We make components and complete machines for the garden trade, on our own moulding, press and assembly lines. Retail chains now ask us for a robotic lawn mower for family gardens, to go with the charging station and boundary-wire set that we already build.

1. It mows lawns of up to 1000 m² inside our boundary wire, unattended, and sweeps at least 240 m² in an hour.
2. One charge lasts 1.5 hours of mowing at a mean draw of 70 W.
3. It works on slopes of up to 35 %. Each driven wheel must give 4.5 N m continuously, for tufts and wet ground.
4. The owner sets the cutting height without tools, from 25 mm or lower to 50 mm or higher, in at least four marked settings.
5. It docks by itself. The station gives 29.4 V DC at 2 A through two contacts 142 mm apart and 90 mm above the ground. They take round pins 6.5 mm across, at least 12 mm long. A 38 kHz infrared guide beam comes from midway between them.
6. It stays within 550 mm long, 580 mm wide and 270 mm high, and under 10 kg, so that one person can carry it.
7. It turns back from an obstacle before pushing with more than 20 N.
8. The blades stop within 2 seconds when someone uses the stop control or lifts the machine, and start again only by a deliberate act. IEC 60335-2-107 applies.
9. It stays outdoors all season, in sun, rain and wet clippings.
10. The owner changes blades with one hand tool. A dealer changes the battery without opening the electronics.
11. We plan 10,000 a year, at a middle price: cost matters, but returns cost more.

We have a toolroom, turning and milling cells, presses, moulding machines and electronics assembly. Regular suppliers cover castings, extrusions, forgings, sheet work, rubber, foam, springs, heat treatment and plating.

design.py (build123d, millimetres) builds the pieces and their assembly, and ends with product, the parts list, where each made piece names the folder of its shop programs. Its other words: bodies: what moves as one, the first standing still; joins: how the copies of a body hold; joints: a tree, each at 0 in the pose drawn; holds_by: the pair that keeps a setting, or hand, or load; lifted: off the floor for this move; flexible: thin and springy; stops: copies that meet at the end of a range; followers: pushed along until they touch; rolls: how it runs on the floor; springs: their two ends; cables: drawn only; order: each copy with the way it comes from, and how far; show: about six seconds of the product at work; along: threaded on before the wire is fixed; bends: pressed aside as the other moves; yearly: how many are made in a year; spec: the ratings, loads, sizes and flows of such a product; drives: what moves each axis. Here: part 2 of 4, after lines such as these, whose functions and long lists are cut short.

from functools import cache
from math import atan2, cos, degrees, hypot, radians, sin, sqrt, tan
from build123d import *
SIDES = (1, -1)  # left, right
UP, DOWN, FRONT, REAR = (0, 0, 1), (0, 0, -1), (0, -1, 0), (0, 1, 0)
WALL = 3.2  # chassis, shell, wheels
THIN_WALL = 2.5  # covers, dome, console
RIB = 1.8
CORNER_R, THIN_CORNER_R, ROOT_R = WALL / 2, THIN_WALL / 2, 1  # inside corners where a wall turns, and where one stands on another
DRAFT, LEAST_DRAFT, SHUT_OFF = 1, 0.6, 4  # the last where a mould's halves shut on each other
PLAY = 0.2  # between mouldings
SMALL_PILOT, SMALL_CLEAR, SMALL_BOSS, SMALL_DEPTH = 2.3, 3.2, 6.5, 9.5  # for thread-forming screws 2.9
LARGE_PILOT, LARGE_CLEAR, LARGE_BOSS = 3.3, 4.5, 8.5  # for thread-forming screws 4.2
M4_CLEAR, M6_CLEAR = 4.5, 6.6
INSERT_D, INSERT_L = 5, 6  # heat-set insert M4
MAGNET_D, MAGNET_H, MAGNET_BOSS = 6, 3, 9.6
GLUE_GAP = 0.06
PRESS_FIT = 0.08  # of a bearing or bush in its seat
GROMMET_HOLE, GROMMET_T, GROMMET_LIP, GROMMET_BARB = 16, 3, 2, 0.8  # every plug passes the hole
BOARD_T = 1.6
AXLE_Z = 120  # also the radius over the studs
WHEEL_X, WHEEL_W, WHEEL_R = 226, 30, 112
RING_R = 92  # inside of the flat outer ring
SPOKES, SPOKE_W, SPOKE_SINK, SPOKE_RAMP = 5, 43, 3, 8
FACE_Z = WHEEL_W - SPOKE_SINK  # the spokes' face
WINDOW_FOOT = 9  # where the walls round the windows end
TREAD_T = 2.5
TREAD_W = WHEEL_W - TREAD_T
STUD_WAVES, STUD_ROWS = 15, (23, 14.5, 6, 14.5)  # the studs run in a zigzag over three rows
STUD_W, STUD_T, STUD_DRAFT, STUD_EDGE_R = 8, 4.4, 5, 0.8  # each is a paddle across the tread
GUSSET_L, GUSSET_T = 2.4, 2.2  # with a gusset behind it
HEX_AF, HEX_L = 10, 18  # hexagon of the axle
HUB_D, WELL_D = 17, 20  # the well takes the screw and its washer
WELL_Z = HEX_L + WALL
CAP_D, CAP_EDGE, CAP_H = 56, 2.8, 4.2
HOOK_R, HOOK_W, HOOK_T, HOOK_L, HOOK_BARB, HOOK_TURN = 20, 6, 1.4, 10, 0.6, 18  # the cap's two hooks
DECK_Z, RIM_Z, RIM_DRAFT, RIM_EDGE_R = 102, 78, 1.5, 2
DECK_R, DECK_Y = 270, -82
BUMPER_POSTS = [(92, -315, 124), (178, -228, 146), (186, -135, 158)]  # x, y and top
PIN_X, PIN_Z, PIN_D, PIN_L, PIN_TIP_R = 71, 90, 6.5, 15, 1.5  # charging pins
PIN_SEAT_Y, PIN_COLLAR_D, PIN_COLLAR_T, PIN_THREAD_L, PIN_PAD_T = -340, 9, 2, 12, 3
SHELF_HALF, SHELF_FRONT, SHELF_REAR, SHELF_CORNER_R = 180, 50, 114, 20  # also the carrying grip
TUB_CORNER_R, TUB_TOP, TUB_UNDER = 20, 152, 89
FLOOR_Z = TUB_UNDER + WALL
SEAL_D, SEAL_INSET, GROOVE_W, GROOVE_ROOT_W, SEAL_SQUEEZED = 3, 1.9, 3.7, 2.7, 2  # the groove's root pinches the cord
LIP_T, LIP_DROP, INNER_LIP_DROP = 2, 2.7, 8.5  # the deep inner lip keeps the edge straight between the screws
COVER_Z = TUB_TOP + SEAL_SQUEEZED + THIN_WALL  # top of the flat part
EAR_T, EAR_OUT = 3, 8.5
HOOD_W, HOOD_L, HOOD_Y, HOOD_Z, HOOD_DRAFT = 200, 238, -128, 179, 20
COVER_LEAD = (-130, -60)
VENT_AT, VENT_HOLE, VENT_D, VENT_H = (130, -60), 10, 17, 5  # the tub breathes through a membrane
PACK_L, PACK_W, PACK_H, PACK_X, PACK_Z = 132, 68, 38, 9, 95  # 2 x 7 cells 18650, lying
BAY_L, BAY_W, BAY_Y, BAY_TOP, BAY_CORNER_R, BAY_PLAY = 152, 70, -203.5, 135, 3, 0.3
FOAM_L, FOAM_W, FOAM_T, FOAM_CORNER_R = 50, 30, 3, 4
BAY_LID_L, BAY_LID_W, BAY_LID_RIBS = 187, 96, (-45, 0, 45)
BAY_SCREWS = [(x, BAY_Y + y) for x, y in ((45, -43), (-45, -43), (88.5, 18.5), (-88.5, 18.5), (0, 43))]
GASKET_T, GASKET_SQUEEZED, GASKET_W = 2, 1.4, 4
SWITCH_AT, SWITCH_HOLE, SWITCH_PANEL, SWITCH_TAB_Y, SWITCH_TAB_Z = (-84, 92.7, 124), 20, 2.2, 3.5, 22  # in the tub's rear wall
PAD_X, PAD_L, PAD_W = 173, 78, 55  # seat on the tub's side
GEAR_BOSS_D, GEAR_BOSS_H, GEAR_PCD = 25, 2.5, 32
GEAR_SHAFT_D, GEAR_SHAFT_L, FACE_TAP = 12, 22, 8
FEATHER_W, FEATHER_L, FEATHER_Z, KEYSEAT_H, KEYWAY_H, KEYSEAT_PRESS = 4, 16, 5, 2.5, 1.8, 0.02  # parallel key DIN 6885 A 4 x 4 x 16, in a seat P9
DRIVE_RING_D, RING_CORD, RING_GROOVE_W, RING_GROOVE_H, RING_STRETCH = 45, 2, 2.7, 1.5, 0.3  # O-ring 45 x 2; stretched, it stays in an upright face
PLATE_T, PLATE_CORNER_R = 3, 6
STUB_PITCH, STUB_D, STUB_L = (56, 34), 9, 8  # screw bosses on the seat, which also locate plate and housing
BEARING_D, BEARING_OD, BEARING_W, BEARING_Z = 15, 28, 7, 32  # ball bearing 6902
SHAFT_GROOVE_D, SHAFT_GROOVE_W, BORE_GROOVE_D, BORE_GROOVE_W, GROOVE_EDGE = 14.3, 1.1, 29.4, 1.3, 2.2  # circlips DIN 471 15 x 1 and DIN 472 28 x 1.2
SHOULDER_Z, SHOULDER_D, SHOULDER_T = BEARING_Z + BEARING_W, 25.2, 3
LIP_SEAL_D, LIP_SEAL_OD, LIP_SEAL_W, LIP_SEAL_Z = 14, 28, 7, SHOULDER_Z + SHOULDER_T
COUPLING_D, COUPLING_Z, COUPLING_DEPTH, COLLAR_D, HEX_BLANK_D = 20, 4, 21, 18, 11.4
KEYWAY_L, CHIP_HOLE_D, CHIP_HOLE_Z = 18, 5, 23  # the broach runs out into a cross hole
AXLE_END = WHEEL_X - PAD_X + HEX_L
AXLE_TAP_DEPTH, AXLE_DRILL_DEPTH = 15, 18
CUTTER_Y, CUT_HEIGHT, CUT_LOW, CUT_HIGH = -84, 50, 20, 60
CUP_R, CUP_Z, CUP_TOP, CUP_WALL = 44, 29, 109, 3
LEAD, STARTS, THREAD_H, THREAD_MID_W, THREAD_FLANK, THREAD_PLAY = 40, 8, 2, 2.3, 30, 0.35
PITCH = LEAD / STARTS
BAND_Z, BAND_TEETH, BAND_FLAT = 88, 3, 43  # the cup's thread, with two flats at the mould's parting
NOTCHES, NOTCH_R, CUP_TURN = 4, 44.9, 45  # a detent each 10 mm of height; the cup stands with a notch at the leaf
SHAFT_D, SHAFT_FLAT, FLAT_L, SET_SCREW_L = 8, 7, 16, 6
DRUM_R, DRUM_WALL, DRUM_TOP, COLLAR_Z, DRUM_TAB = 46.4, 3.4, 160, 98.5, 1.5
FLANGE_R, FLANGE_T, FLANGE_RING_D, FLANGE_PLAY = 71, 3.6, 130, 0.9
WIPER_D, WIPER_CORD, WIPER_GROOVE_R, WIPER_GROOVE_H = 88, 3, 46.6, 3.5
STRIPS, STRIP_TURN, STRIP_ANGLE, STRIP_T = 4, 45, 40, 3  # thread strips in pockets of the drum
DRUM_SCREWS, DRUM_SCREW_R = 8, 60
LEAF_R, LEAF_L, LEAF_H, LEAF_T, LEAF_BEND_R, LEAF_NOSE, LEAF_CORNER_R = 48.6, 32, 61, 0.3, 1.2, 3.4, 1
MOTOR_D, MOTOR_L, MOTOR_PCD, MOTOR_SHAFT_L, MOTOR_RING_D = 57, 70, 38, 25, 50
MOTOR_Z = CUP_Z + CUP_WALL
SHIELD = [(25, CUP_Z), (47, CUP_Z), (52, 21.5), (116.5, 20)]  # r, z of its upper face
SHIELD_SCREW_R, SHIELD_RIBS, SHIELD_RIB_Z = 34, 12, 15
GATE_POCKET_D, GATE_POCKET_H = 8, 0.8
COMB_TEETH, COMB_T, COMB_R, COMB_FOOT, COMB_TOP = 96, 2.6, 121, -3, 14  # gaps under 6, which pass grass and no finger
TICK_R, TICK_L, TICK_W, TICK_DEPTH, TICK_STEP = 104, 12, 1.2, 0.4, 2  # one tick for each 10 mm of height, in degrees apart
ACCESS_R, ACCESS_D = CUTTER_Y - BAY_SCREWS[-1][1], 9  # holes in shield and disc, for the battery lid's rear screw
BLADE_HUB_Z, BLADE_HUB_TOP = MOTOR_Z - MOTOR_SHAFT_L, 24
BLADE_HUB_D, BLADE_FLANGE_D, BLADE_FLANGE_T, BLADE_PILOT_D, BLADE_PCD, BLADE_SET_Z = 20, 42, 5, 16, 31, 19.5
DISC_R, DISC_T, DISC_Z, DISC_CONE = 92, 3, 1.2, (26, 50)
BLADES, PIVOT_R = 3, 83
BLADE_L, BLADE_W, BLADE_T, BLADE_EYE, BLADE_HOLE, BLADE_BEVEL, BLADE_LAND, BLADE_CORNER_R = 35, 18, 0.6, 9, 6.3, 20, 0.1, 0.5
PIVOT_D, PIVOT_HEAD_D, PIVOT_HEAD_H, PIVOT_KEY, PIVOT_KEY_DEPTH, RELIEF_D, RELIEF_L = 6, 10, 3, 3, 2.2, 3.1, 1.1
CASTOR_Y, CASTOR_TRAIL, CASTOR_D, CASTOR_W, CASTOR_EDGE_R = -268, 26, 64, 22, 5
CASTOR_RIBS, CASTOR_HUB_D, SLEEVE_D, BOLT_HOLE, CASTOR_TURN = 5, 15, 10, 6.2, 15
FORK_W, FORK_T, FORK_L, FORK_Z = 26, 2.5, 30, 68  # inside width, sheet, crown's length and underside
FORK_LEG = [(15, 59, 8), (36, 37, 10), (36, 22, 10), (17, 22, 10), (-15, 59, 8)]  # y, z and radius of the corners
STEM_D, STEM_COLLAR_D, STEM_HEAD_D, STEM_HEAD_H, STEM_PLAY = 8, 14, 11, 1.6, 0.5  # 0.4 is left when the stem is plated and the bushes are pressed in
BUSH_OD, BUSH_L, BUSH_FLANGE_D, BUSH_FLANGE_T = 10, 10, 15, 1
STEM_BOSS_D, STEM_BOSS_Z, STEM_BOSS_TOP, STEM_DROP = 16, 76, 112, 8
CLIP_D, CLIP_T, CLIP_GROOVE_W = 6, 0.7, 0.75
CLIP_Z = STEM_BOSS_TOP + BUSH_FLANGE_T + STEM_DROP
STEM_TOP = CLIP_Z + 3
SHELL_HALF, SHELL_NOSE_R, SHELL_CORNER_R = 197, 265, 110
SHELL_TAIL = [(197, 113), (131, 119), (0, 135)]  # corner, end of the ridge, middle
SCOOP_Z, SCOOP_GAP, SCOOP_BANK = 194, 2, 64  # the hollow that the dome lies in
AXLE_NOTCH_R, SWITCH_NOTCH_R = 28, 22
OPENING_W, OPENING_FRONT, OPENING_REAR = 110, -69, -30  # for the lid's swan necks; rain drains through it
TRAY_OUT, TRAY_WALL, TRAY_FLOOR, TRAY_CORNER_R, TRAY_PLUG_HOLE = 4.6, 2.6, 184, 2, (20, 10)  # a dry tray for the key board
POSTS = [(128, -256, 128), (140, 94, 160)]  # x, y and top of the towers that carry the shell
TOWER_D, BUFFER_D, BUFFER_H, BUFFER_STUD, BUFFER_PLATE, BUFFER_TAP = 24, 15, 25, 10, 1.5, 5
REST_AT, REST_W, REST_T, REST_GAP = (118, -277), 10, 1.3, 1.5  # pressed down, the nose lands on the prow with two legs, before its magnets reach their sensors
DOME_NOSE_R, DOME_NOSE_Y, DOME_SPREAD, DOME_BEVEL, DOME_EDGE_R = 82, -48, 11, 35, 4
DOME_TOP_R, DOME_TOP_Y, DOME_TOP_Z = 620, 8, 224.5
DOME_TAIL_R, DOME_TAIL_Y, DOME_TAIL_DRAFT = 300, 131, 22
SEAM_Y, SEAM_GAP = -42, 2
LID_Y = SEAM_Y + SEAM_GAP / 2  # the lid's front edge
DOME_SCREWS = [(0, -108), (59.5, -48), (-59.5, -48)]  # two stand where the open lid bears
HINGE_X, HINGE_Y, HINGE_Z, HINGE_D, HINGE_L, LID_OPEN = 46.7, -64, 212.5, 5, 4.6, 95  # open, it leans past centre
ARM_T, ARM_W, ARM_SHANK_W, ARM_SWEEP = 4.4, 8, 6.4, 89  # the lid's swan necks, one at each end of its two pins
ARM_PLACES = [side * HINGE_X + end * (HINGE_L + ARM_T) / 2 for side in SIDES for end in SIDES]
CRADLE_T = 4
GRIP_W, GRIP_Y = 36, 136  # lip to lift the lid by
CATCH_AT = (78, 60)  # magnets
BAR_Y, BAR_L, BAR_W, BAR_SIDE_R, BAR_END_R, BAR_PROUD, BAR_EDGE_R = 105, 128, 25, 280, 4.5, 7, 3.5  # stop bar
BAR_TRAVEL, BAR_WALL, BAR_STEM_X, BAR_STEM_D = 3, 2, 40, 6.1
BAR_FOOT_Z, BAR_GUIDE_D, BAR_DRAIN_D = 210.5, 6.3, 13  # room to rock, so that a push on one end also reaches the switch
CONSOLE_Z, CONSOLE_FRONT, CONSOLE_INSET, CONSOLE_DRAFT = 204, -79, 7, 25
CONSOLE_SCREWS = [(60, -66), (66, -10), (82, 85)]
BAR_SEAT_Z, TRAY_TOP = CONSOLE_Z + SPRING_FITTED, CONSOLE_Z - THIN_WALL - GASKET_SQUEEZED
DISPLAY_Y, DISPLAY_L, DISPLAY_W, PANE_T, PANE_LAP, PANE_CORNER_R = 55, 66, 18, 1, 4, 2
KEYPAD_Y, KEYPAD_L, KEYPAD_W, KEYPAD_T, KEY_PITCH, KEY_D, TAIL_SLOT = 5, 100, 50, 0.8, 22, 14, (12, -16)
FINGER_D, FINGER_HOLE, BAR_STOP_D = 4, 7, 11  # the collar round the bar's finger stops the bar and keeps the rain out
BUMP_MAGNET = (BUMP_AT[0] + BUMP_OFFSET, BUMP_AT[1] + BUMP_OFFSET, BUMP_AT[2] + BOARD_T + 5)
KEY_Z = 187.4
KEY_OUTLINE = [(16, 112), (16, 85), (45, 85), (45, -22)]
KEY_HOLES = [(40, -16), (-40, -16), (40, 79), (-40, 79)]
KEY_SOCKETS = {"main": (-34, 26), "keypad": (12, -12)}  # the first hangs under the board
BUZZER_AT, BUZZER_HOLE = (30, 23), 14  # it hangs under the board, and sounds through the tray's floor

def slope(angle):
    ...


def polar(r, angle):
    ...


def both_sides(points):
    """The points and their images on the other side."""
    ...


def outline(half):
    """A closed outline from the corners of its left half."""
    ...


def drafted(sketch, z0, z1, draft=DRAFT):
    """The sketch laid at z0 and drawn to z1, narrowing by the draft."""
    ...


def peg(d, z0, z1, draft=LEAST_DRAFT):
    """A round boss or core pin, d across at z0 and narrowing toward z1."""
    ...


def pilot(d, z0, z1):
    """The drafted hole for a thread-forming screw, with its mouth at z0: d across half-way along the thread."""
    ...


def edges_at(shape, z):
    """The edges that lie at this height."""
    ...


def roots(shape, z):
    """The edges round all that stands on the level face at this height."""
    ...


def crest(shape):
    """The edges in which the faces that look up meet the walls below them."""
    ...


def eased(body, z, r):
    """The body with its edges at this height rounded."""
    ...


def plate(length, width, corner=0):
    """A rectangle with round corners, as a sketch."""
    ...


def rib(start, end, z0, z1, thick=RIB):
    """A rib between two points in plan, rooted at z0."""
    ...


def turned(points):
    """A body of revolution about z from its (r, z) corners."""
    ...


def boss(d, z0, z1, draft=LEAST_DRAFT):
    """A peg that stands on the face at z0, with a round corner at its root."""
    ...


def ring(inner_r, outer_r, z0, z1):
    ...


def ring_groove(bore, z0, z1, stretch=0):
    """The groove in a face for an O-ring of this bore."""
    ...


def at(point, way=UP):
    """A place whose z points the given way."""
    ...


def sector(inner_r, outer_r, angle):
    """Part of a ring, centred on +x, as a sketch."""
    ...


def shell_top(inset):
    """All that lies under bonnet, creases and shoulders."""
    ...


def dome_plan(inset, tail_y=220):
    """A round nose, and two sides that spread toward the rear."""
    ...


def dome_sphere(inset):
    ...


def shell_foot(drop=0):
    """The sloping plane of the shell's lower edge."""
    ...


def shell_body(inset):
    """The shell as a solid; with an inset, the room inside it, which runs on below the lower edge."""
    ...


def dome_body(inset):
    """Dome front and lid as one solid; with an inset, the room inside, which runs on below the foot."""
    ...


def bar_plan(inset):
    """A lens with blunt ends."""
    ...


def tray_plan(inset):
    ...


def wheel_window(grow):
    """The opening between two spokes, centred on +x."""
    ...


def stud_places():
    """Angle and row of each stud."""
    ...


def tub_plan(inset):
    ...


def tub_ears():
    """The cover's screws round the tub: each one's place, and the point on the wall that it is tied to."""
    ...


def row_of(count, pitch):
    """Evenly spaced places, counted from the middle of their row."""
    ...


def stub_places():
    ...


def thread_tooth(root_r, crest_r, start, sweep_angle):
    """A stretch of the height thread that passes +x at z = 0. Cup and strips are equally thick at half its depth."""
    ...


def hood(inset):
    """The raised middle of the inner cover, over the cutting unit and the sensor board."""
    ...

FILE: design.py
def make_inner_cover():
    foot, deep, root, under = TUB_TOP - LIP_DROP, TUB_TOP - INNER_LIP_DROP, TUB_TOP + 2 * PLAY, COVER_Z - THIN_WALL
    outside, inside = SEAL_INSET - GROOVE_W / 2, SEAL_INSET + GROOVE_W / 2
    with BuildPart() as cover:
        add([*[drafted(tub_plan(outside - LIP_T), COVER_Z - EAR_T, z) for z in (foot, COVER_Z)], hood(0)])
        fillet(roots(cover, COVER_Z), THIN_CORNER_R)
        for ear, wall in tub_ears():
            run = Vector(ear) - Vector(wall)
            tab = plate(run.length + 5, 10, 4.9)
            add(Pos(Vector(ear) - run.normalized() * (run.length - 5) / 2) * Rot(0, 0, degrees(atan2(run.Y, run.X))) * drafted(tab, COVER_Z - EAR_T, COVER_Z))
        add([drafted(tub_plan(outside), foot, root, LEAST_DRAFT), drafted(tub_plan(SEAL_INSET - GROOVE_ROOT_W / 2), root, under, LEAST_DRAFT)], mode=Mode.SUBTRACT)
        add([drafted(tub_plan(SEAL_INSET + GROOVE_ROOT_W / 2), under, root, LEAST_DRAFT), drafted(tub_plan(inside), root, deep, LEAST_DRAFT)])
        with BuildPart(mode=Mode.SUBTRACT) as room:
            add([eased(drafted(tub_plan(inside + LIP_T), deep - 1, under, LEAST_DRAFT), under, THIN_CORNER_R), hood(THIN_WALL)])
            fillet(roots(room, under), THIN_CORNER_R + THIN_WALL)
            stiffeners = [rib((s * (HOOD_W / 2 + 2), y), (s * SHELF_HALF, y), under + 1, foot + 0.5) for s in SIDES for y in (-185, -140, -95)]
            stiffeners += [rib((x, HOOD_Y + HOOD_L / 2 + 2), (x, SHELF_REAR), under + 1, foot + 0.5) for x in (-60, 0, 60)]
            stiffeners += [rib((-SHELF_HALF, 30), (SHELF_HALF, 30), under + 1, foot + 0.5)]
            add([*stiffeners, Pos(COVER_LEAD) * peg(GROMMET_HOLE + 8, under + 1, COVER_Z - GROMMET_T)], mode=Mode.SUBTRACT)
        with Locations(*[ear for ear, _ in tub_ears()]):
            add(peg(LARGE_CLEAR, COVER_Z, COVER_Z - EAR_T, 0), mode=Mode.SUBTRACT)
        add([Pos(COVER_LEAD) * peg(GROMMET_HOLE, COVER_Z, foot, 0), Pos(VENT_AT) * peg(VENT_HOLE, COVER_Z, under, 0)], mode=Mode.SUBTRACT)
    return cover.part


def make_battery_lid():
    floor, half_l, half_w = TUB_UNDER - GASKET_SQUEEZED, BAY_L / 2 - BAY_PLAY, BAY_W / 2 - BAY_PLAY
    with BuildPart() as lid:
        with Locations((0, BAY_Y)):
            add(drafted(plate(BAY_LID_L, BAY_LID_W, 6), TUB_UNDER, floor - THIN_WALL))
            add(drafted(plate(BAY_LID_L - 2 * RIB, BAY_LID_W - 2 * RIB, 6 - RIB), TUB_UNDER, floor), mode=Mode.SUBTRACT)
            # A spigot and ribs stiffen it, and the pack lies on them
            add(drafted(plate(2 * half_l, 2 * half_w, BAY_CORNER_R), floor, PACK_Z, LEAST_DRAFT))
            add(drafted(plate(2 * (half_l - 1.5), 2 * (half_w - 1.5), BAY_CORNER_R - 1.5), PACK_Z, floor, LEAST_DRAFT), mode=Mode.SUBTRACT)
            add([rib((1 - half_l, 0), (half_l - 1, 0), floor, PACK_Z, 1.5), *[rib((x, 1 - half_w), (x, half_w - 1), floor, PACK_Z, 1.5) for x in BAY_LID_RIBS]])
        with Locations(*BAY_SCREWS):
            add(peg(LARGE_BOSS - 1, floor, TUB_UNDER))
            add(peg(LARGE_CLEAR, TUB_UNDER, floor - THIN_WALL, 0), mode=Mode.SUBTRACT)
    return lid.part


def make_battery_gasket():
    with BuildPart() as gasket:
        with BuildSketch():
            RectangleRounded(BAY_L + 2 * GASKET_W, BAY_W + 2 * GASKET_W, BAY_CORNER_R + GASKET_W)
            RectangleRounded(BAY_L, BAY_W, BAY_CORNER_R, mode=Mode.SUBTRACT)
        extrude(amount=GASKET_T)
    return gasket.part


def make_battery_pad():
    with BuildPart() as pad:
        with BuildSketch():
            RectangleRounded(FOAM_L, FOAM_W, FOAM_CORNER_R)
        extrude(amount=FOAM_T)
    return pad.part


def make_charging_pin():
    """Its collar's rear face lies on z = 0; the thread is M4."""
    tip, r = PIN_COLLAR_T + PIN_L, PIN_D / 2
    with BuildPart() as pin:
        add(turned([(0, -PIN_THREAD_L), (1.6, -PIN_THREAD_L), (2, 0.5 - PIN_THREAD_L), (2, 0), (PIN_COLLAR_D / 2, 0), (PIN_COLLAR_D / 2, PIN_COLLAR_T), (r, PIN_COLLAR_T), (r, tip), (0, tip)]))
        fillet(pin.edges().group_by(Axis.Z)[-1], PIN_TIP_R)
    return pin.part


# ---------------------------------------------------------------- Drive wheels

def rim_body():
    """The rim that the tread is moulded on, with a key under every other middle stud."""
    r = WHEEL_R - TREAD_T
    with BuildPart() as rim:
        add(peg(2 * r, TREAD_W, 0))
        with PolarLocations(r, STUD_WAVES, 90 / STUD_WAVES):
            add(drafted(plate(2.4, 3), TREAD_W, 0, LEAST_DRAFT))
    return rim.part


def make_wheel():
    inside = WHEEL_R - TREAD_T - WALL
    windows = PolarLocations(0, SPOKES, 180 / SPOKES).locations
    with BuildPart() as wheel:
        add(turned([(0, TREAD_W - 2), (inside, TREAD_W - 2), (inside, TREAD_W), (WHEEL_R, TREAD_W), (WHEEL_R, WHEEL_W), (0, WHEEL_W)]))
        fillet(wheel.edges().group_by(Axis.Z)[-1], 1.2)
        add(rim_body())
        add(turned([(0, FACE_Z), (RING_R - SPOKE_RAMP, FACE_Z), (RING_R + 1, WHEEL_W + 0.3), (0, WHEEL_W + 0.3)]), mode=Mode.SUBTRACT)
        with BuildPart(mode=Mode.SUBTRACT) as room:
            add(turned([(0, -1), (inside + 0.3, -1), (inside, WHEEL_W - WALL), (RING_R + 1, WHEEL_W - WALL), (RING_R - SPOKE_RAMP + 1, FACE_Z - WALL), (0, FACE_Z - WALL)]))
            add([w * drafted(wheel_window(THIN_WALL), WHEEL_W, WINDOW_FOOT) for w in windows], mode=Mode.SUBTRACT)
            add([peg(HUB_D + 0.6, FACE_Z, 0), peg(WELL_D + 2 * THIN_WALL, FACE_Z, HEX_L)], mode=Mode.SUBTRACT)
            fillet([edge for edge in crest(room) if edge.center().Z > WELL_Z], THIN_CORNER_R)
            with PolarLocations(0, SPOKES):  # a rib along each spoke, and one to each window's tip
                add(rib((0, 0), (inside + 1, 0), WHEEL_W, WINDOW_FOOT + 5, 2.2), mode=Mode.SUBTRACT)
                add(rib((0, 0), polar(SPOKE_W / 2 / sin(radians(180 / SPOKES)), 180 / SPOKES), WHEEL_W, WINDOW_FOOT + 1, 2.2), mode=Mode.SUBTRACT)
            with PolarLocations(HOOK_R + PLAY + 1.1, 2, HOOK_TURN):  # catches for the cap's hooks
                add(drafted(plate(2.2, HOOK_W + 2), FACE_Z, FACE_Z - HOOK_L + 0.1, LEAST_DRAFT), mode=Mode.SUBTRACT)
        add([w * drafted(wheel_window(0), WHEEL_W + 1, WINDOW_FOOT - 1) for w in windows], mode=Mode.SUBTRACT)
        with PolarLocations(HOOK_R + PLAY - 1.5, 2, HOOK_TURN):
            add(drafted(plate(3, HOOK_W + 0.6), FACE_Z + 1, FACE_Z - WALL - 0.5, 0), mode=Mode.SUBTRACT)
        add([peg(WELL_D, FACE_Z, WELL_Z), peg(M6_CLEAR, WELL_Z, HEX_L, 0)], mode=Mode.SUBTRACT)
        with BuildSketch():
            RegularPolygon((HEX_AF + 0.1) / 2, 6, major_radius=False)
        extrude(amount=HEX_L, mode=Mode.SUBTRACT)
        add(peg(HEX_BLANK_D + 1.2, 0, 1.2, 45), mode=Mode.SUBTRACT)
    return wheel.part


def make_tread():
    with BuildPart() as stud:
        add(drafted(plate(STUD_W, STUD_T, 1.8), WHEEL_R - 1, AXLE_Z, STUD_DRAFT))
        fillet(stud.edges().group_by(Axis.Z)[-1], STUD_EDGE_R)
        with BuildSketch(Plane.YZ):
            Polygon((0, WHEEL_R - 1), (STUD_T / 2 + GUSSET_L, WHEEL_R - 1), (STUD_T / 2 + GUSSET_L, WHEEL_R), (1, AXLE_Z - 1.5), (0, AXLE_Z - 1.5), align=None)
        extrude(amount=GUSSET_T / 2, both=True)
    with BuildPart() as tread:
        add(peg(2 * WHEEL_R, 0, TREAD_W, 0))
        add([Rot(0, 0, angle) * Pos(0, 0, z) * Rot(0, 90, 0) * stud.part for angle, z in stud_places()])
        add(rim_body(), mode=Mode.SUBTRACT)
    return tread.part


def make_hub_cap():
    """Its underside lies on z = 0. The barbs' backs are ramps of 45 degrees, so that it can be prised off."""
    r = CAP_D / 2
    with BuildPart() as cap:
        with BuildSketch(Plane.XZ):
            with BuildLine():
                Polyline((0, CAP_H), (0, 0), (r, 0), (r - 0.2, CAP_EDGE - 0.8), (r - 1.2, CAP_EDGE))
                TangentArc((0, CAP_H), (r - 1.2, CAP_EDGE), tangent=(1, 0))
            make_face()
        revolve(axis=Axis.Z)
        add(peg(WELL_D - 2 * PLAY, 0, -2) - peg(WELL_D - 3.6, -2, 0))  # pilot in the wheel's well
        with BuildSketch(Plane.XZ):
            for s in SIDES:
                barb = HOOK_R + PLAY + HOOK_BARB
                hook = [(HOOK_R - HOOK_T - 0.3, 0), (HOOK_R - HOOK_T, -HOOK_L - 3), (HOOK_R - 0.4, -HOOK_L - 3), (barb, -HOOK_L - 0.9), (barb, -HOOK_L - 0.5), (HOOK_R, 0.3 - HOOK_L), (HOOK_R, 0)]
                Polygon(*[(s * x, z) for x, z in hook][::s], align=None)
        extrude(amount=HOOK_W / 2, both=True)
    return cap.part


def make_motor_plate():
    with BuildPart() as part:
        with BuildSketch():
            RectangleRounded(PAD_L, PAD_W, PLATE_CORNER_R)
            Circle((GEAR_BOSS_D + PLAY) / 2, mode=Mode.SUBTRACT)
            with Locations(*stub_places()):
                Circle((STUB_D + PLAY) / 2, mode=Mode.SUBTRACT)
            with PolarLocations(GEAR_PCD / 2, 4, 45):
                Circle(M4_CLEAR / 2, mode=Mode.SUBTRACT)
        extrude(amount=PLATE_T)
    return part.part


def bore_groove(r):
    """For the circlip behind the bearing, from this radius outward."""
    return ring(r, BORE_GROOVE_D / 2, BEARING_Z - BORE_GROOVE_W, BEARING_Z)


def make_bearing_housing():
    """The bearing goes in from the flange, the seal from the other end."""
    foot, seat, entry, end = PLATE_T, (BEARING_OD - PRESS_FIT) / 2, BEARING_Z - BORE_GROOVE_W - GROOVE_EDGE, LIP_SEAL_Z + LIP_SEAL_W
    lip, neck = LIP_SEAL_OD / 2, foot + 12
    with BuildPart() as housing:
        add(drafted(plate(PAD_L, PAD_W, PLATE_CORNER_R), foot, foot + WALL))
        add(turned([(0, foot), (24, foot), (23.8, foot + 5.5), (seat + 3.7, neck), (lip + 3, end), (0, end)]))
        fillet(edges_at(housing, neck), WALL)
        fillet(roots(housing, foot + WALL), ROOT_R)
        with BuildPart():  # four gussets
            add([rib(polar(26, a), polar(-26, a), foot + 1, SHOULDER_Z, THIN_WALL) for a in (0, 90)])
            add(peg(54, foot, SHOULDER_Z, 16), mode=Mode.INTERSECT)
        with Locations(*stub_places()):
            add(boss(STUB_D + 5.4, foot + WALL, STUB_L + WALL))
            add([peg(STUB_D + 0.4, foot, STUB_L), peg(LARGE_CLEAR, STUB_L, STUB_L + WALL, 0)], mode=Mode.SUBTRACT)
        bore = [(20.8, foot), (20.6, foot + 4), (seat + 0.8, foot + 10.6), (seat + 0.4, entry - 1), (seat, entry), (seat, SHOULDER_Z), (SHOULDER_D / 2, SHOULDER_Z)]
        bore += [(SHOULDER_D / 2, LIP_SEAL_Z), (lip, LIP_SEAL_Z), (lip, end - 0.8), (lip + 0.3, end), (0, end), (0, foot)]
        add([turned(bore), bore_groove(seat - 1), ring_groove(DRIVE_RING_D, foot, foot + RING_GROOVE_H, RING_STRETCH)], mode=Mode.SUBTRACT)
    return housing.part


def axle_outline():
    """r, z of the turned axle, from the gearbox outward. A cone leads the seal onto its track, and another the bearing onto its seat."""
    big, collar, seat, track, end = COUPLING_D / 2, COLLAR_D / 2, BEARING_D / 2, LIP_SEAL_D / 2, HEX_BLANK_D / 2
    coupling = [(big - 0.5, COUPLING_Z), (big, COUPLING_Z + 0.5), (big, BEARING_Z - 5), (collar, BEARING_Z - 4), (collar, BEARING_Z)]
    seats = [(seat, BEARING_Z), (seat, LIP_SEAL_Z - 0.6), (track, LIP_SEAL_Z + 0.8), (track, LIP_SEAL_Z + LIP_SEAL_W + 0.5)]
    return [*coupling, *seats, (end, AXLE_END - HEX_L), (end, AXLE_END - 1), (end - 1, AXLE_END)]


def drilled(d, depth):
    """A blind hole down from z = 0, with the drill's point."""
    return turned([(0, 0), (d / 2, 0), (d / 2, -depth), (0, -depth - d / 2 / slope(59))])


def make_axle():
    with BuildPart() as axle:
        add(turned([(0, COUPLING_Z), *axle_outline(), (0, AXLE_END)]))
        with BuildSketch(Plane.XY.offset(AXLE_END)):
            Circle(COUPLING_D / 2)
            RegularPolygon(HEX_AF / 2, 6, major_radius=False, mode=Mode.SUBTRACT)
        extrude(amount=-HEX_L, mode=Mode.SUBTRACT)
        with Locations(at((0, 0, COUPLING_Z), DOWN)):
            add([drilled(GEAR_SHAFT_D, COUPLING_DEPTH), peg(GEAR_SHAFT_D + 1, 0, -1, 45)], mode=Mode.SUBTRACT)
        with BuildSketch(Plane.XY.offset(COUPLING_Z)):
            Rectangle(GEAR_SHAFT_D / 2 + KEYWAY_H, FEATHER_W, align=(Align.MIN, Align.CENTER))
        extrude(amount=KEYWAY_L, mode=Mode.SUBTRACT)
        add([at((0, 0, CHIP_HOLE_Z), (1, 0, 0)) * peg(CHIP_HOLE_D, 0, COUPLING_D, 0), ring(SHAFT_GROOVE_D / 2, BEARING_D, SHOULDER_Z, SHOULDER_Z + SHAFT_GROOVE_W)], mode=Mode.SUBTRACT)
        with Locations((0, 0, AXLE_END)):
            add([peg(6, 0, -AXLE_TAP_DEPTH, 0), drilled(5, AXLE_DRILL_DEPTH)], mode=Mode.SUBTRACT)
    return axle.part


# ---------------------------------------------------------------- Cutting unit

def make_motor_cup():
    inside = CUP_R - CUP_WALL
    with BuildPart() as thread:
        tooth = thread_tooth(CUP_R, CUP_R + THREAD_H, -85, 170)
        add([Pos(0, 0, BAND_Z + k * PITCH) * Rot(0, 0, turn) * tooth for k in range(BAND_TEETH) for turn in (0, 180)])
        with BuildSketch():
            Polygon(*outline([(0, -BAND_FLAT), (50, 2 - BAND_FLAT), (50, BAND_FLAT - 2), (0, BAND_FLAT)]), align=None)
        extrude(amount=CUP_TOP, mode=Mode.INTERSECT)
        with BuildSketch():
            with PolarLocations(NOTCH_R, NOTCHES, -CUP_TURN):
                Polygon((0, 0), (2, -2.4), (2, 2.4), align=None)
        extrude(amount=CUP_TOP, mode=Mode.SUBTRACT)
    with BuildPart() as cup:
        add(Rot(0, 0, 90) * peg(2 * CUP_R, CUP_Z, CUP_TOP, 0))
        chamfer(cup.edges().group_by(Axis.Z)[0], 0.8)
        add(thread.part)
        add(eased(peg(2 * inside, MOTOR_Z, CUP_TOP, -LEAST_DRAFT), MOTOR_Z, CUP_WALL / 2), mode=Mode.SUBTRACT)
        with PolarLocations(SHIELD_SCREW_R, 4):
            add(boss(LARGE_BOSS, MOTOR_Z, CUP_Z + 14))
            add(pilot(LARGE_PILOT, CUP_Z, CUP_Z + 12), mode=Mode.SUBTRACT)
        add([peg(GEAR_BOSS_D + 0.1, CUP_Z, MOTOR_Z, 0), ring_groove(MOTOR_RING_D, MOTOR_Z - RING_GROOVE_H, MOTOR_Z)], mode=Mode.SUBTRACT)
        with PolarLocations(MOTOR_PCD / 2, 4, 45):
            add(peg(M4_CLEAR, CUP_Z, MOTOR_Z, 0), mode=Mode.SUBTRACT)
        with PolarLocations(SHIELD_SCREW_R, 4, 45):  # the stub of the shield's gate lies in one of these, whichever way round it goes on
            add(peg(GATE_POCKET_D, CUP_Z, CUP_Z + GATE_POCKET_H, 30), mode=Mode.SUBTRACT)
    return cup.part


def drum_bore():
    """The bore, with its pockets for the four thread strips and the detent leaf."""
    with BuildSketch() as bore:
        Circle(DRUM_R)
        with PolarLocations(0, STRIPS, STRIP_TURN):
            add(sector(DRUM_R - 2, DRUM_R + STRIP_T + 0.1, STRIP_ANGLE + 0.3))
        Rectangle(LEAF_R + LEAF_T, LEAF_L + 0.4, align=(Align.MIN, Align.CENTER))
        Rectangle(LEAF_R + 2, LEAF_L - 4, align=(Align.MIN, Align.CENTER))  # the leaf bends into this
    return bore.sketch


def drum_outline():
    with BuildSketch() as wall:
        Circle(DRUM_R + DRUM_WALL)
        with PolarLocations(0, STRIPS, STRIP_TURN):
            add(sector(DRUM_R, DRUM_R + STRIP_T + DRUM_WALL, STRIP_ANGLE + 8))
        with Locations((LEAF_R - 3, 0)):
            RectangleRounded(10 + 2 * DRUM_WALL, LEAF_L + 2 * DRUM_WALL, 5)
    return wall.sketch

def make_drum():
    flange_top = FLOOR_Z + FLANGE_T
    with BuildPart() as drum:
        add([drafted(drum_outline(), flange_top, DRUM_TOP, LEAST_DRAFT), peg(2 * FLANGE_R, FLOOR_Z, flange_top)])
        with PolarLocations(DRUM_SCREW_R, DRUM_SCREWS):
            add([peg(LARGE_BOSS, flange_top, FLOOR_Z + 14), rib((DRUM_R + 1 - DRUM_SCREW_R, 0), (-3, 0), flange_top, FLOOR_Z + 13)])
            add(pilot(LARGE_PILOT, FLOOR_Z, FLOOR_Z + 11.5), mode=Mode.SUBTRACT)
        add(drafted(drum_bore(), COLLAR_Z, DRUM_TOP, -LEAST_DRAFT), mode=Mode.SUBTRACT)
        with GridLocations(0, LEAF_L, 1, 2):  # the leaf's two seats have no draft, so that it clicks alike at each height
            add(Pos(LEAF_R + LEAF_T + 0.5, 0) * drafted(plate(1, 2.6), COLLAR_Z, DRUM_TOP, 0))
        with PolarLocations(0, STRIPS, STRIP_TURN):  # cored out under the pockets
            add(drafted(sector(WIPER_GROOVE_R + RIB, WIPER_GROOVE_R + 4.4, STRIP_ANGLE), FLOOR_Z, FLOOR_Z + 2.6), mode=Mode.SUBTRACT)
            add(drafted(sector(DRUM_R + 0.6, DRUM_R + STRIP_T + 0.1, STRIP_ANGLE / 4), COLLAR_Z, COLLAR_Z - GATE_POCKET_H), mode=Mode.SUBTRACT)  # for the stub of the strip's gate
        add(Pos(LEAF_R + 1.2, 0) * drafted(plate(3, LEAF_L - 2), FLOOR_Z, FLOOR_Z + 2.6), mode=Mode.SUBTRACT)
        add([peg(2 * CUP_R + 0.6, FLOOR_Z, COLLAR_Z, 0), peg(2 * WIPER_GROOVE_R, FLOOR_Z, FLOOR_Z + WIPER_GROOVE_H, 0)], mode=Mode.SUBTRACT)
    return drum.part


def make_thread_strip():
    """It stands on z = 0, centred on +x."""
    length, root = DRUM_TOP - COLLAR_Z - DRUM_TAB - 0.1, CUP_R + THREAD_H + THREAD_PLAY
    phase = (CUT_HEIGHT + BAND_Z + LEAD * (STRIP_TURN - CUP_TURN) / 360 + PITCH / 2 - COLLAR_Z) % PITCH  # half a pitch from the cup's teeth
    with BuildPart() as strip:
        add(drafted(sector(root - 2, DRUM_R + STRIP_T, STRIP_ANGLE), 0, length, -LEAST_DRAFT))
        add(peg(2 * root, 0, length, 0), mode=Mode.SUBTRACT)
        tooth = thread_tooth(root, CUP_R + THREAD_PLAY, 1 - STRIP_ANGLE / 2, STRIP_ANGLE - 2)
        add([Pos(0, 0, z) * tooth for k in range(round(length / PITCH)) if 4 < (z := phase + k * PITCH) < length - 4])
    return strip.part


def make_drum_cap():
    """Four tabs locate it in the pockets; it is welded on."""
    with BuildPart() as cap:
        add(drafted(drum_outline(), 0, THIN_WALL))
        add(peg(2 * DRUM_R + 1.2, 0, THIN_WALL, 0), mode=Mode.SUBTRACT)
        with PolarLocations(0, STRIPS, STRIP_TURN):
            add(drafted(sector(DRUM_R + 1.2, DRUM_R + STRIP_T + 0.6, STRIP_ANGLE + 1.2), 0, -DRUM_TAB))
    return cap.part


def leaf_depth():
    """Of the corner that the nose is rounded from, on the strip's middle line."""
    return LEAF_NOSE + (LEAF_BEND_R + LEAF_T / 2) * (sqrt(2) - 1)


def make_detent_leaf():
    """It lies on z = 0 with its length along y; the nose points down."""
    r, depth = LEAF_BEND_R + LEAF_T / 2, leaf_depth()
    with BuildPart() as leaf:
        with BuildSketch(Plane.YZ):
            with BuildLine():
                FilletPolyline((-LEAF_L / 2, 0), (-depth, 0), (0, -depth), (depth, 0), (LEAF_L / 2, 0), radius=r)
            trace(line_width=LEAF_T)
        extrude(amount=LEAF_H / 2, both=True)
        add(drafted(plate(LEAF_H, LEAF_L, LEAF_CORNER_R), 1, -depth - 1, 0), mode=Mode.INTERSECT)
    return leaf.part


def shield_roof(inset):
    """All that lies under the shield's upper face, down to its rim; with an inset, under a face that much further in."""
    corners = [(r - inset * k, z - inset * c) for (r, z), k, c in zip(SHIELD, (0, 0.55, 0.55, 1), (1, 1, 1, 1))]
    return turned([(0, corners[0][1]), *corners[1:], (corners[-1][0] + (0.1 if inset else -0.1), COMB_TOP), (0, COMB_TOP)])


def make_blade_shield():
    """The grass comes in between the teeth of its comb. They run on up the closed rim, as a grip to set the height by."""
    rim_r, rim_z = SHIELD[-1]
    with BuildPart() as shield:
        add(shield_roof(0))
        with PolarLocations(0, COMB_TEETH):
            add(rib((rim_r - THIN_WALL + 0.3, 0), (COMB_R, 0), rim_z, COMB_FOOT, COMB_T))
        with BuildPart(mode=Mode.SUBTRACT):
            add([shield_roof(THIN_WALL), peg(2 * SHIELD[0][0], CUP_Z, CUP_Z - THIN_WALL, 0)])
            with PolarLocations(0, SHIELD_RIBS):
                add(rib((SHIELD[2][0] - 1, 0), (rim_r, 0), CUP_Z, SHIELD_RIB_Z), mode=Mode.SUBTRACT)
        with PolarLocations(SHIELD_SCREW_R, 4):
            add(peg(LARGE_CLEAR, CUP_Z, CUP_Z - THIN_WALL, 0), mode=Mode.SUBTRACT)
        with PolarLocations(ACCESS_R, NOTCHES, -CUP_TURN):  # one lies under the screw at each height
            add(peg(ACCESS_D, CUP_Z, 0, 0), mode=Mode.SUBTRACT)
        for height in range(CUT_LOW, CUT_HIGH, LEAD // NOTCHES):  # the top stop shares the lowest height's ticks
            middle = 90 - CUP_TURN - 360 * (height - CUT_HEIGHT) / LEAD
            ticks = [Rot(0, 0, middle + a) * Pos(TICK_R, 0) for a in row_of(height // 10, TICK_STEP)]
            add([tick * drafted(plate(TICK_L, TICK_W), COMB_TOP, rim_z - THIN_WALL + 0.3 + TICK_DEPTH, 0) for tick in ticks], mode=Mode.SUBTRACT)
    return shield.part


def blade_hub_outline():
    """r, z of the turned hub, from its lower end."""
    seat, flange, boss, spigot = BLADE_HUB_Z + DISC_T, BLADE_FLANGE_D / 2, BLADE_HUB_D / 2, BLADE_PILOT_D / 2
    corners = [(spigot - 0.5, BLADE_HUB_Z), (spigot, BLADE_HUB_Z + 0.5), (spigot, seat), (flange, seat), (flange, seat + BLADE_FLANGE_T), (boss, seat + BLADE_FLANGE_T)]
    return [*corners, (boss, BLADE_HUB_TOP - 0.5), (boss - 0.5, BLADE_HUB_TOP)]


def make_blade_hub():
    with BuildPart() as hub:
        add(turned([(SHAFT_D / 2, BLADE_HUB_Z), *blade_hub_outline(), (SHAFT_D / 2 + 0.5, BLADE_HUB_TOP), (SHAFT_D / 2, BLADE_HUB_TOP - 0.5)]))
        with PolarLocations(BLADE_PCD / 2, BLADES, 60):
            add(peg(4, BLADE_HUB_Z, BLADE_HUB_TOP, 0), mode=Mode.SUBTRACT)
        add(at((0, 0, BLADE_SET_Z), (1, 0, 0)) * peg(5, 0, BLADE_HUB_D, 0), mode=Mode.SUBTRACT)
    return hub.part


def make_blade_disc():
    (near, far), top = DISC_CONE, BLADE_HUB_Z + DISC_T
    with BuildPart() as disc:
        bore = BLADE_PILOT_D / 2 + 0.05
        add(turned([(bore, BLADE_HUB_Z), (near, BLADE_HUB_Z), (far, DISC_Z), (DISC_R, DISC_Z), (DISC_R - 0.2, DISC_Z + DISC_T), (far + 0.4, DISC_Z + DISC_T), (near + 0.4, top), (bore, top)]))
        with PolarLocations(0, 2 * BLADES):
            add(rib((far - 6, 0), (PIVOT_R, 0), DISC_Z + 2, top - 2))
        with PolarLocations(PIVOT_R, BLADES):
            add(peg(2 * INSERT_D + 1, DISC_Z + 1, top))
            add(peg(INSERT_D, DISC_Z, DISC_Z + INSERT_L + 1, 0), mode=Mode.SUBTRACT)
        with PolarLocations(BLADE_PCD / 2, BLADES, 60):
            add(peg(M4_CLEAR, BLADE_HUB_Z, top, 0), mode=Mode.SUBTRACT)
        with PolarLocations(ACCESS_R, BLADES, 30):
            add(peg(ACCESS_D, DISC_Z, top, 0), mode=Mode.SUBTRACT)
    return disc.part


def make_blade():
    """Its pivot is the origin; both long edges cut."""
    half, bevel = BLADE_W / 2, (BLADE_T - BLADE_LAND) / slope(BLADE_BEVEL)
    with BuildPart() as blade:
        with BuildSketch(Plane.YZ.offset(-BLADE_EYE)):
            Polygon(*outline([(half, 0), (half, BLADE_LAND), (half - bevel, BLADE_T)]), align=None)
        extrude(amount=BLADE_L)
        add(Pos(BLADE_L / 2 - BLADE_EYE, 0) * drafted(plate(BLADE_L, BLADE_W, BLADE_CORNER_R), 0, BLADE_T, 0), mode=Mode.INTERSECT)
        Hole(BLADE_HOLE / 2)
    return blade.part


def make_blade_screw():
    """A shoulder screw M4; its head's bearing face lies on z = 0."""
    head, tip = PIVOT_HEAD_D / 2, -DISC_Z - INSERT_L
    with BuildPart() as screw:
        add(turned([(0, tip), (1.6, tip), (2, tip + 0.5), (2, -DISC_Z), (PIVOT_D / 2, -DISC_Z), (PIVOT_D / 2, 0), (head, 0), (head, PIVOT_HEAD_H - 1), (head - 1, PIVOT_HEAD_H), (0, PIVOT_HEAD_H)]))
        add(ring(RELIEF_D / 2, 2.5, -DISC_Z - RELIEF_L, -DISC_Z), mode=Mode.SUBTRACT)
        with BuildSketch(Plane.XY.offset(PIVOT_HEAD_H)):
            RegularPolygon(PIVOT_KEY / 2, 6, major_radius=False)
        extrude(amount=-PIVOT_KEY_DEPTH, mode=Mode.SUBTRACT)
    return screw.part


# ---------------------------------------------------------------- Castor

def make_castor_fork():
    top, knee = FORK_Z + FORK_T, FORK_Z - FORK_T
    with BuildPart() as fork:
        with BuildSketch(Plane.XZ):
            RectangleRounded(FORK_W + 2 * FORK_T, 2 * top, 2 * FORK_T)
            RectangleRounded(FORK_W, 2 * FORK_Z, FORK_T, mode=Mode.SUBTRACT)
        extrude(amount=CASTOR_D, both=True)
        with BuildSketch(Plane.YZ) as leg:
            Polygon((-FORK_L / 2, top), *[(y, z) for y, z, _ in FORK_LEG[::-1]], (FORK_L / 2, top), align=None)
            for y, z, r in FORK_LEG:
                fillet(leg.vertices().sort_by_distance((y, z, 0))[0], r)
            with Locations((CASTOR_TRAIL, CASTOR_D / 2)):
                Circle(BOLT_HOLE / 2, mode=Mode.SUBTRACT)
        extrude(amount=FORK_W, both=True, mode=Mode.INTERSECT)
        add(peg(STEM_D, top, knee, 0), mode=Mode.SUBTRACT)
    return fork.part


def stem_outline():
    """r, z of the stem above the fork."""
    r, collar, seat = (STEM_D - STEM_PLAY) / 2, STEM_COLLAR_D / 2, STEM_BOSS_Z - BUSH_FLANGE_T
    return [(STEM_D / 2, FORK_Z + FORK_T), (collar, FORK_Z + FORK_T), (collar, seat), (r, seat), (r, STEM_TOP - 0.6), (r - 0.6, STEM_TOP), (0, STEM_TOP)]


def make_castor_stem():
    """Its lower end is riveted over under the fork's crown."""
    with BuildPart() as stem:
        add(turned([(0, FORK_Z - STEM_HEAD_H), (STEM_HEAD_D / 2, FORK_Z - STEM_HEAD_H), (STEM_HEAD_D / 2, FORK_Z), (STEM_D / 2, FORK_Z), *stem_outline()]))
        add(ring(CLIP_D / 2, STEM_D, CLIP_Z, CLIP_Z + CLIP_GROOVE_W), mode=Mode.SUBTRACT)
    return stem.part


def make_castor_wheel():
    """Built about z, its middle plane on z = 0."""
    r, half, hub = CASTOR_D / 2, CASTOR_W / 2, FORK_W / 2 - 0.4
    with BuildPart() as wheel:
        with BuildSketch(Plane.XZ) as section:
            Polygon((r - 0.5, -half), (r, 0), (r - 0.5, half), (r - 4, half), (r - 4.2, WALL / 2), (CASTOR_HUB_D / 2 + 0.3, WALL / 2), (CASTOR_HUB_D / 2, hub), (SLEEVE_D / 2 + 0.25, hub),
                    (SLEEVE_D / 2 + 0.12, 0), (SLEEVE_D / 2 + 0.25, -hub), (CASTOR_HUB_D / 2, -hub), (CASTOR_HUB_D / 2 + 0.3, -WALL / 2), (r - 4.2, -WALL / 2), (r - 4, -half), align=None)
            fillet([v for v in section.vertices() if v.X > r - 1 and abs(v.Y) > 1], CASTOR_EDGE_R / 2)
        revolve(axis=Axis.Z)
        with PolarLocations(0, CASTOR_RIBS):
            add([rib((CASTOR_HUB_D / 2 - 1, 0), (r - 3, 0), 0, s * (half - 1), 2.2) for s in SIDES])
    return wheel.part


# ---------------------------------------------------------------- Shell, dome and controls

def notch(r):
    """A round-topped opening, as a sketch; it is open downward."""
    with BuildSketch() as opening:
        Circle(r)
        x, z = polar(r, 10)
        Polygon((x, z), (-x, z), (-x - 60 * slope(10), z - 60), (x + 60 * slope(10), z - 60), align=None)
    return opening.sketch


def shell_notches():
    """For the axles, through both side walls, and for a finger to the main switch, through the tail."""
    axles = Plane((-DECK_R, 0, AXLE_Z), x_dir=REAR, z_dir=(1, 0, 0)) * notch(AXLE_NOTCH_R).face()
    switch = Plane(SWITCH_AT, x_dir=(-1, 0, 0), z_dir=REAR) * notch(SWITCH_NOTCH_R).face()
    return [Solid.extrude(axles, (2 * DECK_R, 0, 0)), Solid.extrude(switch, (0, 80, 0))]


def magnet_boss(z0, z1):
    """A hollow boss that hangs from z0 to z1, with a magnet's seat in its end."""
    return peg(MAGNET_BOSS, z1, z0, -LEAST_DRAFT) - peg(MAGNET_D + GLUE_GAP, z1, z1 + MAGNET_H, 0) - peg(MAGNET_D - 1, z1, z0 - 1)


def buffer_boss(foot):
    """A ribbed boss for a buffer's insert, hollow up to the shell's wall."""
    with BuildPart() as boss:
        add([peg(2 * INSERT_D + 1, foot, DOME_TOP_Z, -LEAST_DRAFT), *[rib(polar(9, a), polar(-9, a), DOME_TOP_Z, foot + 1, THIN_WALL) for a in (0, 90)]])
        add([peg(INSERT_D, foot, foot + INSERT_L + 1, 0), peg(INSERT_D - PLAY, foot, DOME_TOP_Z)], mode=Mode.SUBTRACT)
    return boss.part


def rest_leg(place):
    """Two crossed ribs that hang from the shell's wall, and end just above the prow."""
    with BuildPart() as leg:
        with Locations(Location(place, 0), Location(place, 90)):
            add(drafted(plate(REST_W, REST_T), DECK_Z + REST_GAP, SCOOP_Z, -LEAST_DRAFT))
        add(shell_top(WALL / 2), mode=Mode.INTERSECT)
    return leg.part


def shell_gate():
    """The middle of the pad at the foot of the tail."""
    foot = shell_foot()
    return foot.shift_origin(foot.origin + foot.y_dir * (SHELL_TAIL[-1][1] - 1 - foot.origin.Y))


def tray_body():
    """The key board's tray as a solid, with the round corners in which it meets the scoop's floor from above and below."""
    bottom = TRAY_FLOOR - THIN_WALL
    with BuildPart() as tray:
        add([drafted(tray_plan(-ROOT_R - 1), SCOOP_Z, SCOOP_Z - WALL, 0), drafted(tray_plan(0), SCOOP_Z, TRAY_TOP), drafted(tray_plan(0), SCOOP_Z - WALL, bottom)])
        fillet(roots(tray, SCOOP_Z) + roots(tray, SCOOP_Z - WALL), ROOT_R)
        fillet(edges_at(tray, bottom), THIN_CORNER_R)
    return tray.part


def make_shell():
    with BuildPart() as shell:
        add(Pos(shell_gate().origin) * drafted(plate(12, 3), -1, 2.6, 0))  # a pad for the gate
        split(bisect_by=shell_foot())
        add(shell_body(0))
        with BuildPart(mode=Mode.SUBTRACT):
            add(shell_body(WALL))
            add([Pos(x, y) * buffer_boss(top + BUFFER_H) for x, y, top in both_sides(POSTS)], mode=Mode.SUBTRACT)
            add([Pos(x, y) * magnet_boss(SCOOP_Z, z) for x, y, z in both_sides([BUMP_MAGNET])], mode=Mode.SUBTRACT)
            add([Pos(x, y) * screw_boss(SCOOP_Z, top, SCOOP_Z - top) for x, y, top in both_sides(BUMPER_POSTS)], mode=Mode.SUBTRACT)
        add([rest_leg(p) for p in both_sides([REST_AT])])
        add(shell_notches(), mode=Mode.SUBTRACT)
        # The tray's rim stands above the scoop's floor, and bears the console's gasket
        add(tray_body())
        add(eased(drafted(tray_plan(TRAY_WALL), TRAY_TOP, TRAY_FLOOR, LEAST_DRAFT), TRAY_FLOOR, THIN_CORNER_R), mode=Mode.SUBTRACT)
        with BuildSketch(Plane.XY.offset(TRAY_FLOOR)):
            with Locations(KEY_SOCKETS["main"]):
                RectangleRounded(*TRAY_PLUG_HOLE, 2)
            with Locations(BUZZER_AT):
                Circle(BUZZER_HOLE / 2)
        extrude(amount=-THIN_WALL, mode=Mode.SUBTRACT)
        with BuildSketch(Plane.XY.offset(SCOOP_Z + 1)):
            with Locations((0, OPENING_FRONT)):
                RectangleRounded(OPENING_W, OPENING_REAR - OPENING_FRONT, 2, align=(Align.CENTER, Align.MIN))
            with Locations(*DOME_SCREWS, *both_sides(CONSOLE_SCREWS)):
                Circle(SMALL_CLEAR / 2)
            with Locations(*both_sides([(BAR_STEM_X, BAR_Y)])):
                Circle(BAR_DRAIN_D / 2)
        extrude(amount=-WALL - 2, mode=Mode.SUBTRACT)
    return shell.part


def screw_boss(z0, z1, depth=SMALL_DEPTH):
    """A boss for a screw 2.9 that hangs from z0 to z1."""
    return peg(SMALL_BOSS, z1, z0, -LEAST_DRAFT) - pilot(SMALL_PILOT, z1, z1 + depth)


def make_dome_front():
    with BuildPart() as front:
        add(dome_body(0))
        with BuildPart(mode=Mode.SUBTRACT):
            add(dome_body(THIN_WALL))
            for x, y in DOME_SCREWS:  # each boss has a gusset to the bevel; those at the sides end above the console
                out, (depth, foot) = Vector(x, y - DOME_NOSE_Y).normalized(), (21, CONSOLE_Z + 1) if x else (16, SCOOP_Z)
                add([Pos(x, y) * screw_boss(DOME_TOP_Z, SCOOP_Z, depth), rib(Vector(x, y) + out * 2, Vector(x, y) + out * 25, DOME_TOP_Z, foot, 2.2)], mode=Mode.SUBTRACT)
            for s in SIDES:  # these keep the lid's pins in their cradles
                add(rib((s * HINGE_X, HINGE_Y - 4), (s * HINGE_X, HINGE_Y + 4), DOME_TOP_Z, HINGE_Z + HINGE_D / 2 + PLAY), mode=Mode.SUBTRACT)
        split(bisect_by=Plane((0, SEAM_Y - SEAM_GAP / 2, 0), z_dir=FRONT))
    return front.part


def arm_profile():
    """A swan neck, seen from the side with the hinge at the origin: it swings round the dome front's edge."""
    near, half = LID_Y - HINGE_Y, HINGE_D / 2 + 0.2
    with BuildSketch() as profile:
        with Locations(Rot(0, 0, -ARM_SWEEP / 2)):
            add(sector(near, near + ARM_W, ARM_SWEEP))
        with Locations(Rot(0, 0, -ARM_SWEEP) * Pos(-half, half)):  # the shank's rear face is the open lid's stop
            RectangleRounded(half + near + ARM_W, ARM_SHANK_W, half, align=(Align.MIN, Align.MAX))
        Polygon((near, 0), (near + ARM_W, 0), (near + ARM_W + 3, 7.4), (near, 7.4), align=None)
        fillet(profile.vertices().sort_by_distance((half, -near, 0))[0], ROOT_R)
    return profile.sketch


def arm_body(profile, x):
    """A side view, as thick as a swan neck: ARM_T at the lid, and thinner below by the draft."""
    with BuildPart() as arm:
        with BuildSketch(Plane((x, HINGE_Y, HINGE_Z), x_dir=REAR, z_dir=(1, 0, 0))):
            add(profile)
        extrude(amount=ARM_T, both=True)
        add(Pos(x, HINGE_Y) * drafted(plate(ARM_T, 100), DOME_TOP_Z, HOOD_Z, LEAST_DRAFT), mode=Mode.INTERSECT)
    return arm.part


def make_lid():
    with BuildPart() as lid:
        add([dome_body(0), Pos(0, GRIP_Y - 6) * drafted(plate(GRIP_W, 12, 4), SCOOP_Z, SCOOP_Z + THIN_WALL)])
        with BuildPart(mode=Mode.SUBTRACT):
            add(dome_body(THIN_WALL))
            add([Pos(p) * magnet_boss(DOME_TOP_Z, CONSOLE_Z + PLAY) for p in both_sides([CATCH_AT])], mode=Mode.SUBTRACT)
        split(bisect_by=Plane((0, LID_Y, 0), z_dir=REAR))
        add(drafted(bar_plan(-1.2), DOME_TOP_Z, CONSOLE_Z + 4, 3), mode=Mode.SUBTRACT)
        add([arm_body(arm_profile(), x) for x in ARM_PLACES])
        add([at((s * HINGE_X, HINGE_Y, HINGE_Z), (1, 0, 0)) * peg(HINGE_D, -HINGE_L, HINGE_L, 0) for s in SIDES])
    return lid.part


def console_body(inset):
    with BuildSketch() as plan:
        add(dome_plan(CONSOLE_INSET + inset))
        with Locations(Location((0, DOME_TAIL_Y - DOME_TAIL_R), -90)):
            Circle(DOME_TAIL_R - CONSOLE_INSET + 2 - inset, mode=Mode.INTERSECT)
        with Locations((0, CONSOLE_FRONT + inset)):
            Rectangle(300, 300, align=(Align.CENTER, Align.MIN), mode=Mode.INTERSECT)
    return drafted(plan.sketch, SCOOP_Z, CONSOLE_Z - inset, CONSOLE_DRAFT)


def arm_slots():
    """Where the lid's swan necks pass through the console."""
    return [Pos(x, HINGE_Y + 15.5) * drafted(plate(ARM_T + HINGE_L - CRADLE_T, 39), CONSOLE_Z + 1, SCOOP_Z, 0) for x in ARM_PLACES]


def make_console():
    under, board_top = CONSOLE_Z - THIN_WALL, KEY_Z + BOARD_T
    stems = both_sides([(BAR_STEM_X, BAR_Y)])
    with BuildPart() as console:
        add([console_body(0), Pos(0, CONSOLE_FRONT + 1) * drafted(plate(12, 3), SCOOP_Z, SCOOP_Z + 2)])  # with a pad for the gate
        with BuildPart(mode=Mode.SUBTRACT):
            add(eased(console_body(THIN_WALL), under, THIN_CORNER_R))
            neck = KEY_OUTLINE[0][0]  # the ribs leave room for the tray's rim
            spans = [(-SHELL_HALF, -neck - TRAY_OUT - 2), (-neck, neck), (neck + TRAY_OUT + 2, SHELL_HALF)]
            ribs = [rib((a, BAR_Y + s * BAR_STOP_D / 2), (b, BAR_Y + s * BAR_STOP_D / 2), CONSOLE_Z, SCOOP_Z) for s in SIDES for a, b in spans]
            ribs += [rib((s * (neck + TRAY_OUT + 6), BAR_Y - BAR_STOP_D / 2), (s * (neck + TRAY_OUT + 6), DOME_TAIL_Y), CONSOLE_Z, SCOOP_Z) for s in SIDES]
            ribs += [rib((s * HINGE_X, CONSOLE_FRONT), (s * HINGE_X, OPENING_REAR + 2), CONSOLE_Z, SCOOP_Z, 3) for s in SIDES]
            add(ribs, mode=Mode.SUBTRACT)  # these lead the loads on stop bar and hinge into the shell
        with Locations((0, BAR_Y)):
            add(peg(BAR_STOP_D, CONSOLE_Z, BAR_SEAT_Z - BAR_TRAVEL))
            add(peg(FINGER_HOLE, BAR_SEAT_Z - BAR_TRAVEL, under), mode=Mode.SUBTRACT)
        add([Pos(p) * screw_boss(under, board_top, 12) for p in KEY_HOLES])
        with Locations(*both_sides(CONSOLE_SCREWS)):
            add(boss(SMALL_BOSS, under, SCOOP_Z))
            add(pilot(SMALL_PILOT, SCOOP_Z, CONSOLE_Z - 2), mode=Mode.SUBTRACT)
        with Locations(*stems):
            add(boss(BAR_GUIDE_D + 4, under, SCOOP_Z))
            add(peg(BAR_GUIDE_D, CONSOLE_Z, SCOOP_Z), mode=Mode.SUBTRACT)
        with Locations(*both_sides([CATCH_AT])):
            add(peg(MAGNET_BOSS, under, CONSOLE_Z - MAGNET_H - 1.6))
            add(peg(MAGNET_D + GLUE_GAP, CONSOLE_Z, CONSOLE_Z - MAGNET_H, 0), mode=Mode.SUBTRACT)
        for s in SIDES:  # cradles for the lid's pins
            x = s * HINGE_X
            add(rib((x, HINGE_Y - 10), (x, HINGE_Y + 8), CONSOLE_Z, HINGE_Z + 1, CRADLE_T))
            with BuildSketch(Plane((x, HINGE_Y, HINGE_Z + 5), x_dir=UP, z_dir=(1, 0, 0))):
                SlotCenterToCenter(10, HINGE_D + PLAY)
            extrude(amount=3, both=True, mode=Mode.SUBTRACT)
        add(arm_slots(), mode=Mode.SUBTRACT)
        with BuildSketch(Plane.XY.offset(CONSOLE_Z)):
            with Locations((0, DISPLAY_Y)):
                Rectangle(DISPLAY_L, DISPLAY_W)
            with Locations(*DOME_SCREWS[1:]):
                Circle(SMALL_BOSS / 2 + 0.5)  # for the dome's bosses
            with Locations(TAIL_SLOT):
                SlotOverall(18, 3)  # for the keypad's tail; the keypad seals it
        extrude(amount=-THIN_WALL, mode=Mode.SUBTRACT)
        add(Pos(0, DISPLAY_Y) * drafted(plate(DISPLAY_L + 2 * PANE_LAP + 0.4, DISPLAY_W + 2 * PANE_LAP + 0.4, PANE_CORNER_R), CONSOLE_Z, CONSOLE_Z - PANE_T, 0), mode=Mode.SUBTRACT)
    return console.part


def gasket_insets():
    """Of the console gasket's outer and inner edge, from the tray's outside."""
    return (TRAY_WALL - GASKET_W) / 2, (TRAY_WALL + GASKET_W) / 2


def make_console_gasket():
    outside, inside = gasket_insets()
    with BuildPart() as gasket:
        with BuildSketch():
            add(tray_plan(outside))
            add(tray_plan(inside), mode=Mode.SUBTRACT)
        extrude(amount=GASKET_T)
    return gasket.part


def make_display_pane():
    with BuildPart() as pane:
        with BuildSketch():
            RectangleRounded(DISPLAY_L + 2 * PANE_LAP, DISPLAY_W + 2 * PANE_LAP, PANE_CORNER_R)
        extrude(amount=PANE_T)
    return pane.part


def bar_body(inset):
    with BuildPart() as body:
        add(drafted(bar_plan(inset), BAR_FOOT_Z, DOME_TOP_Z + BAR_PROUD))
        add(dome_sphere(inset - BAR_PROUD), mode=Mode.INTERSECT)
        fillet(body.faces().filter_by(GeomType.SPHERE).edges(), BAR_EDGE_R - inset)
    return body.part
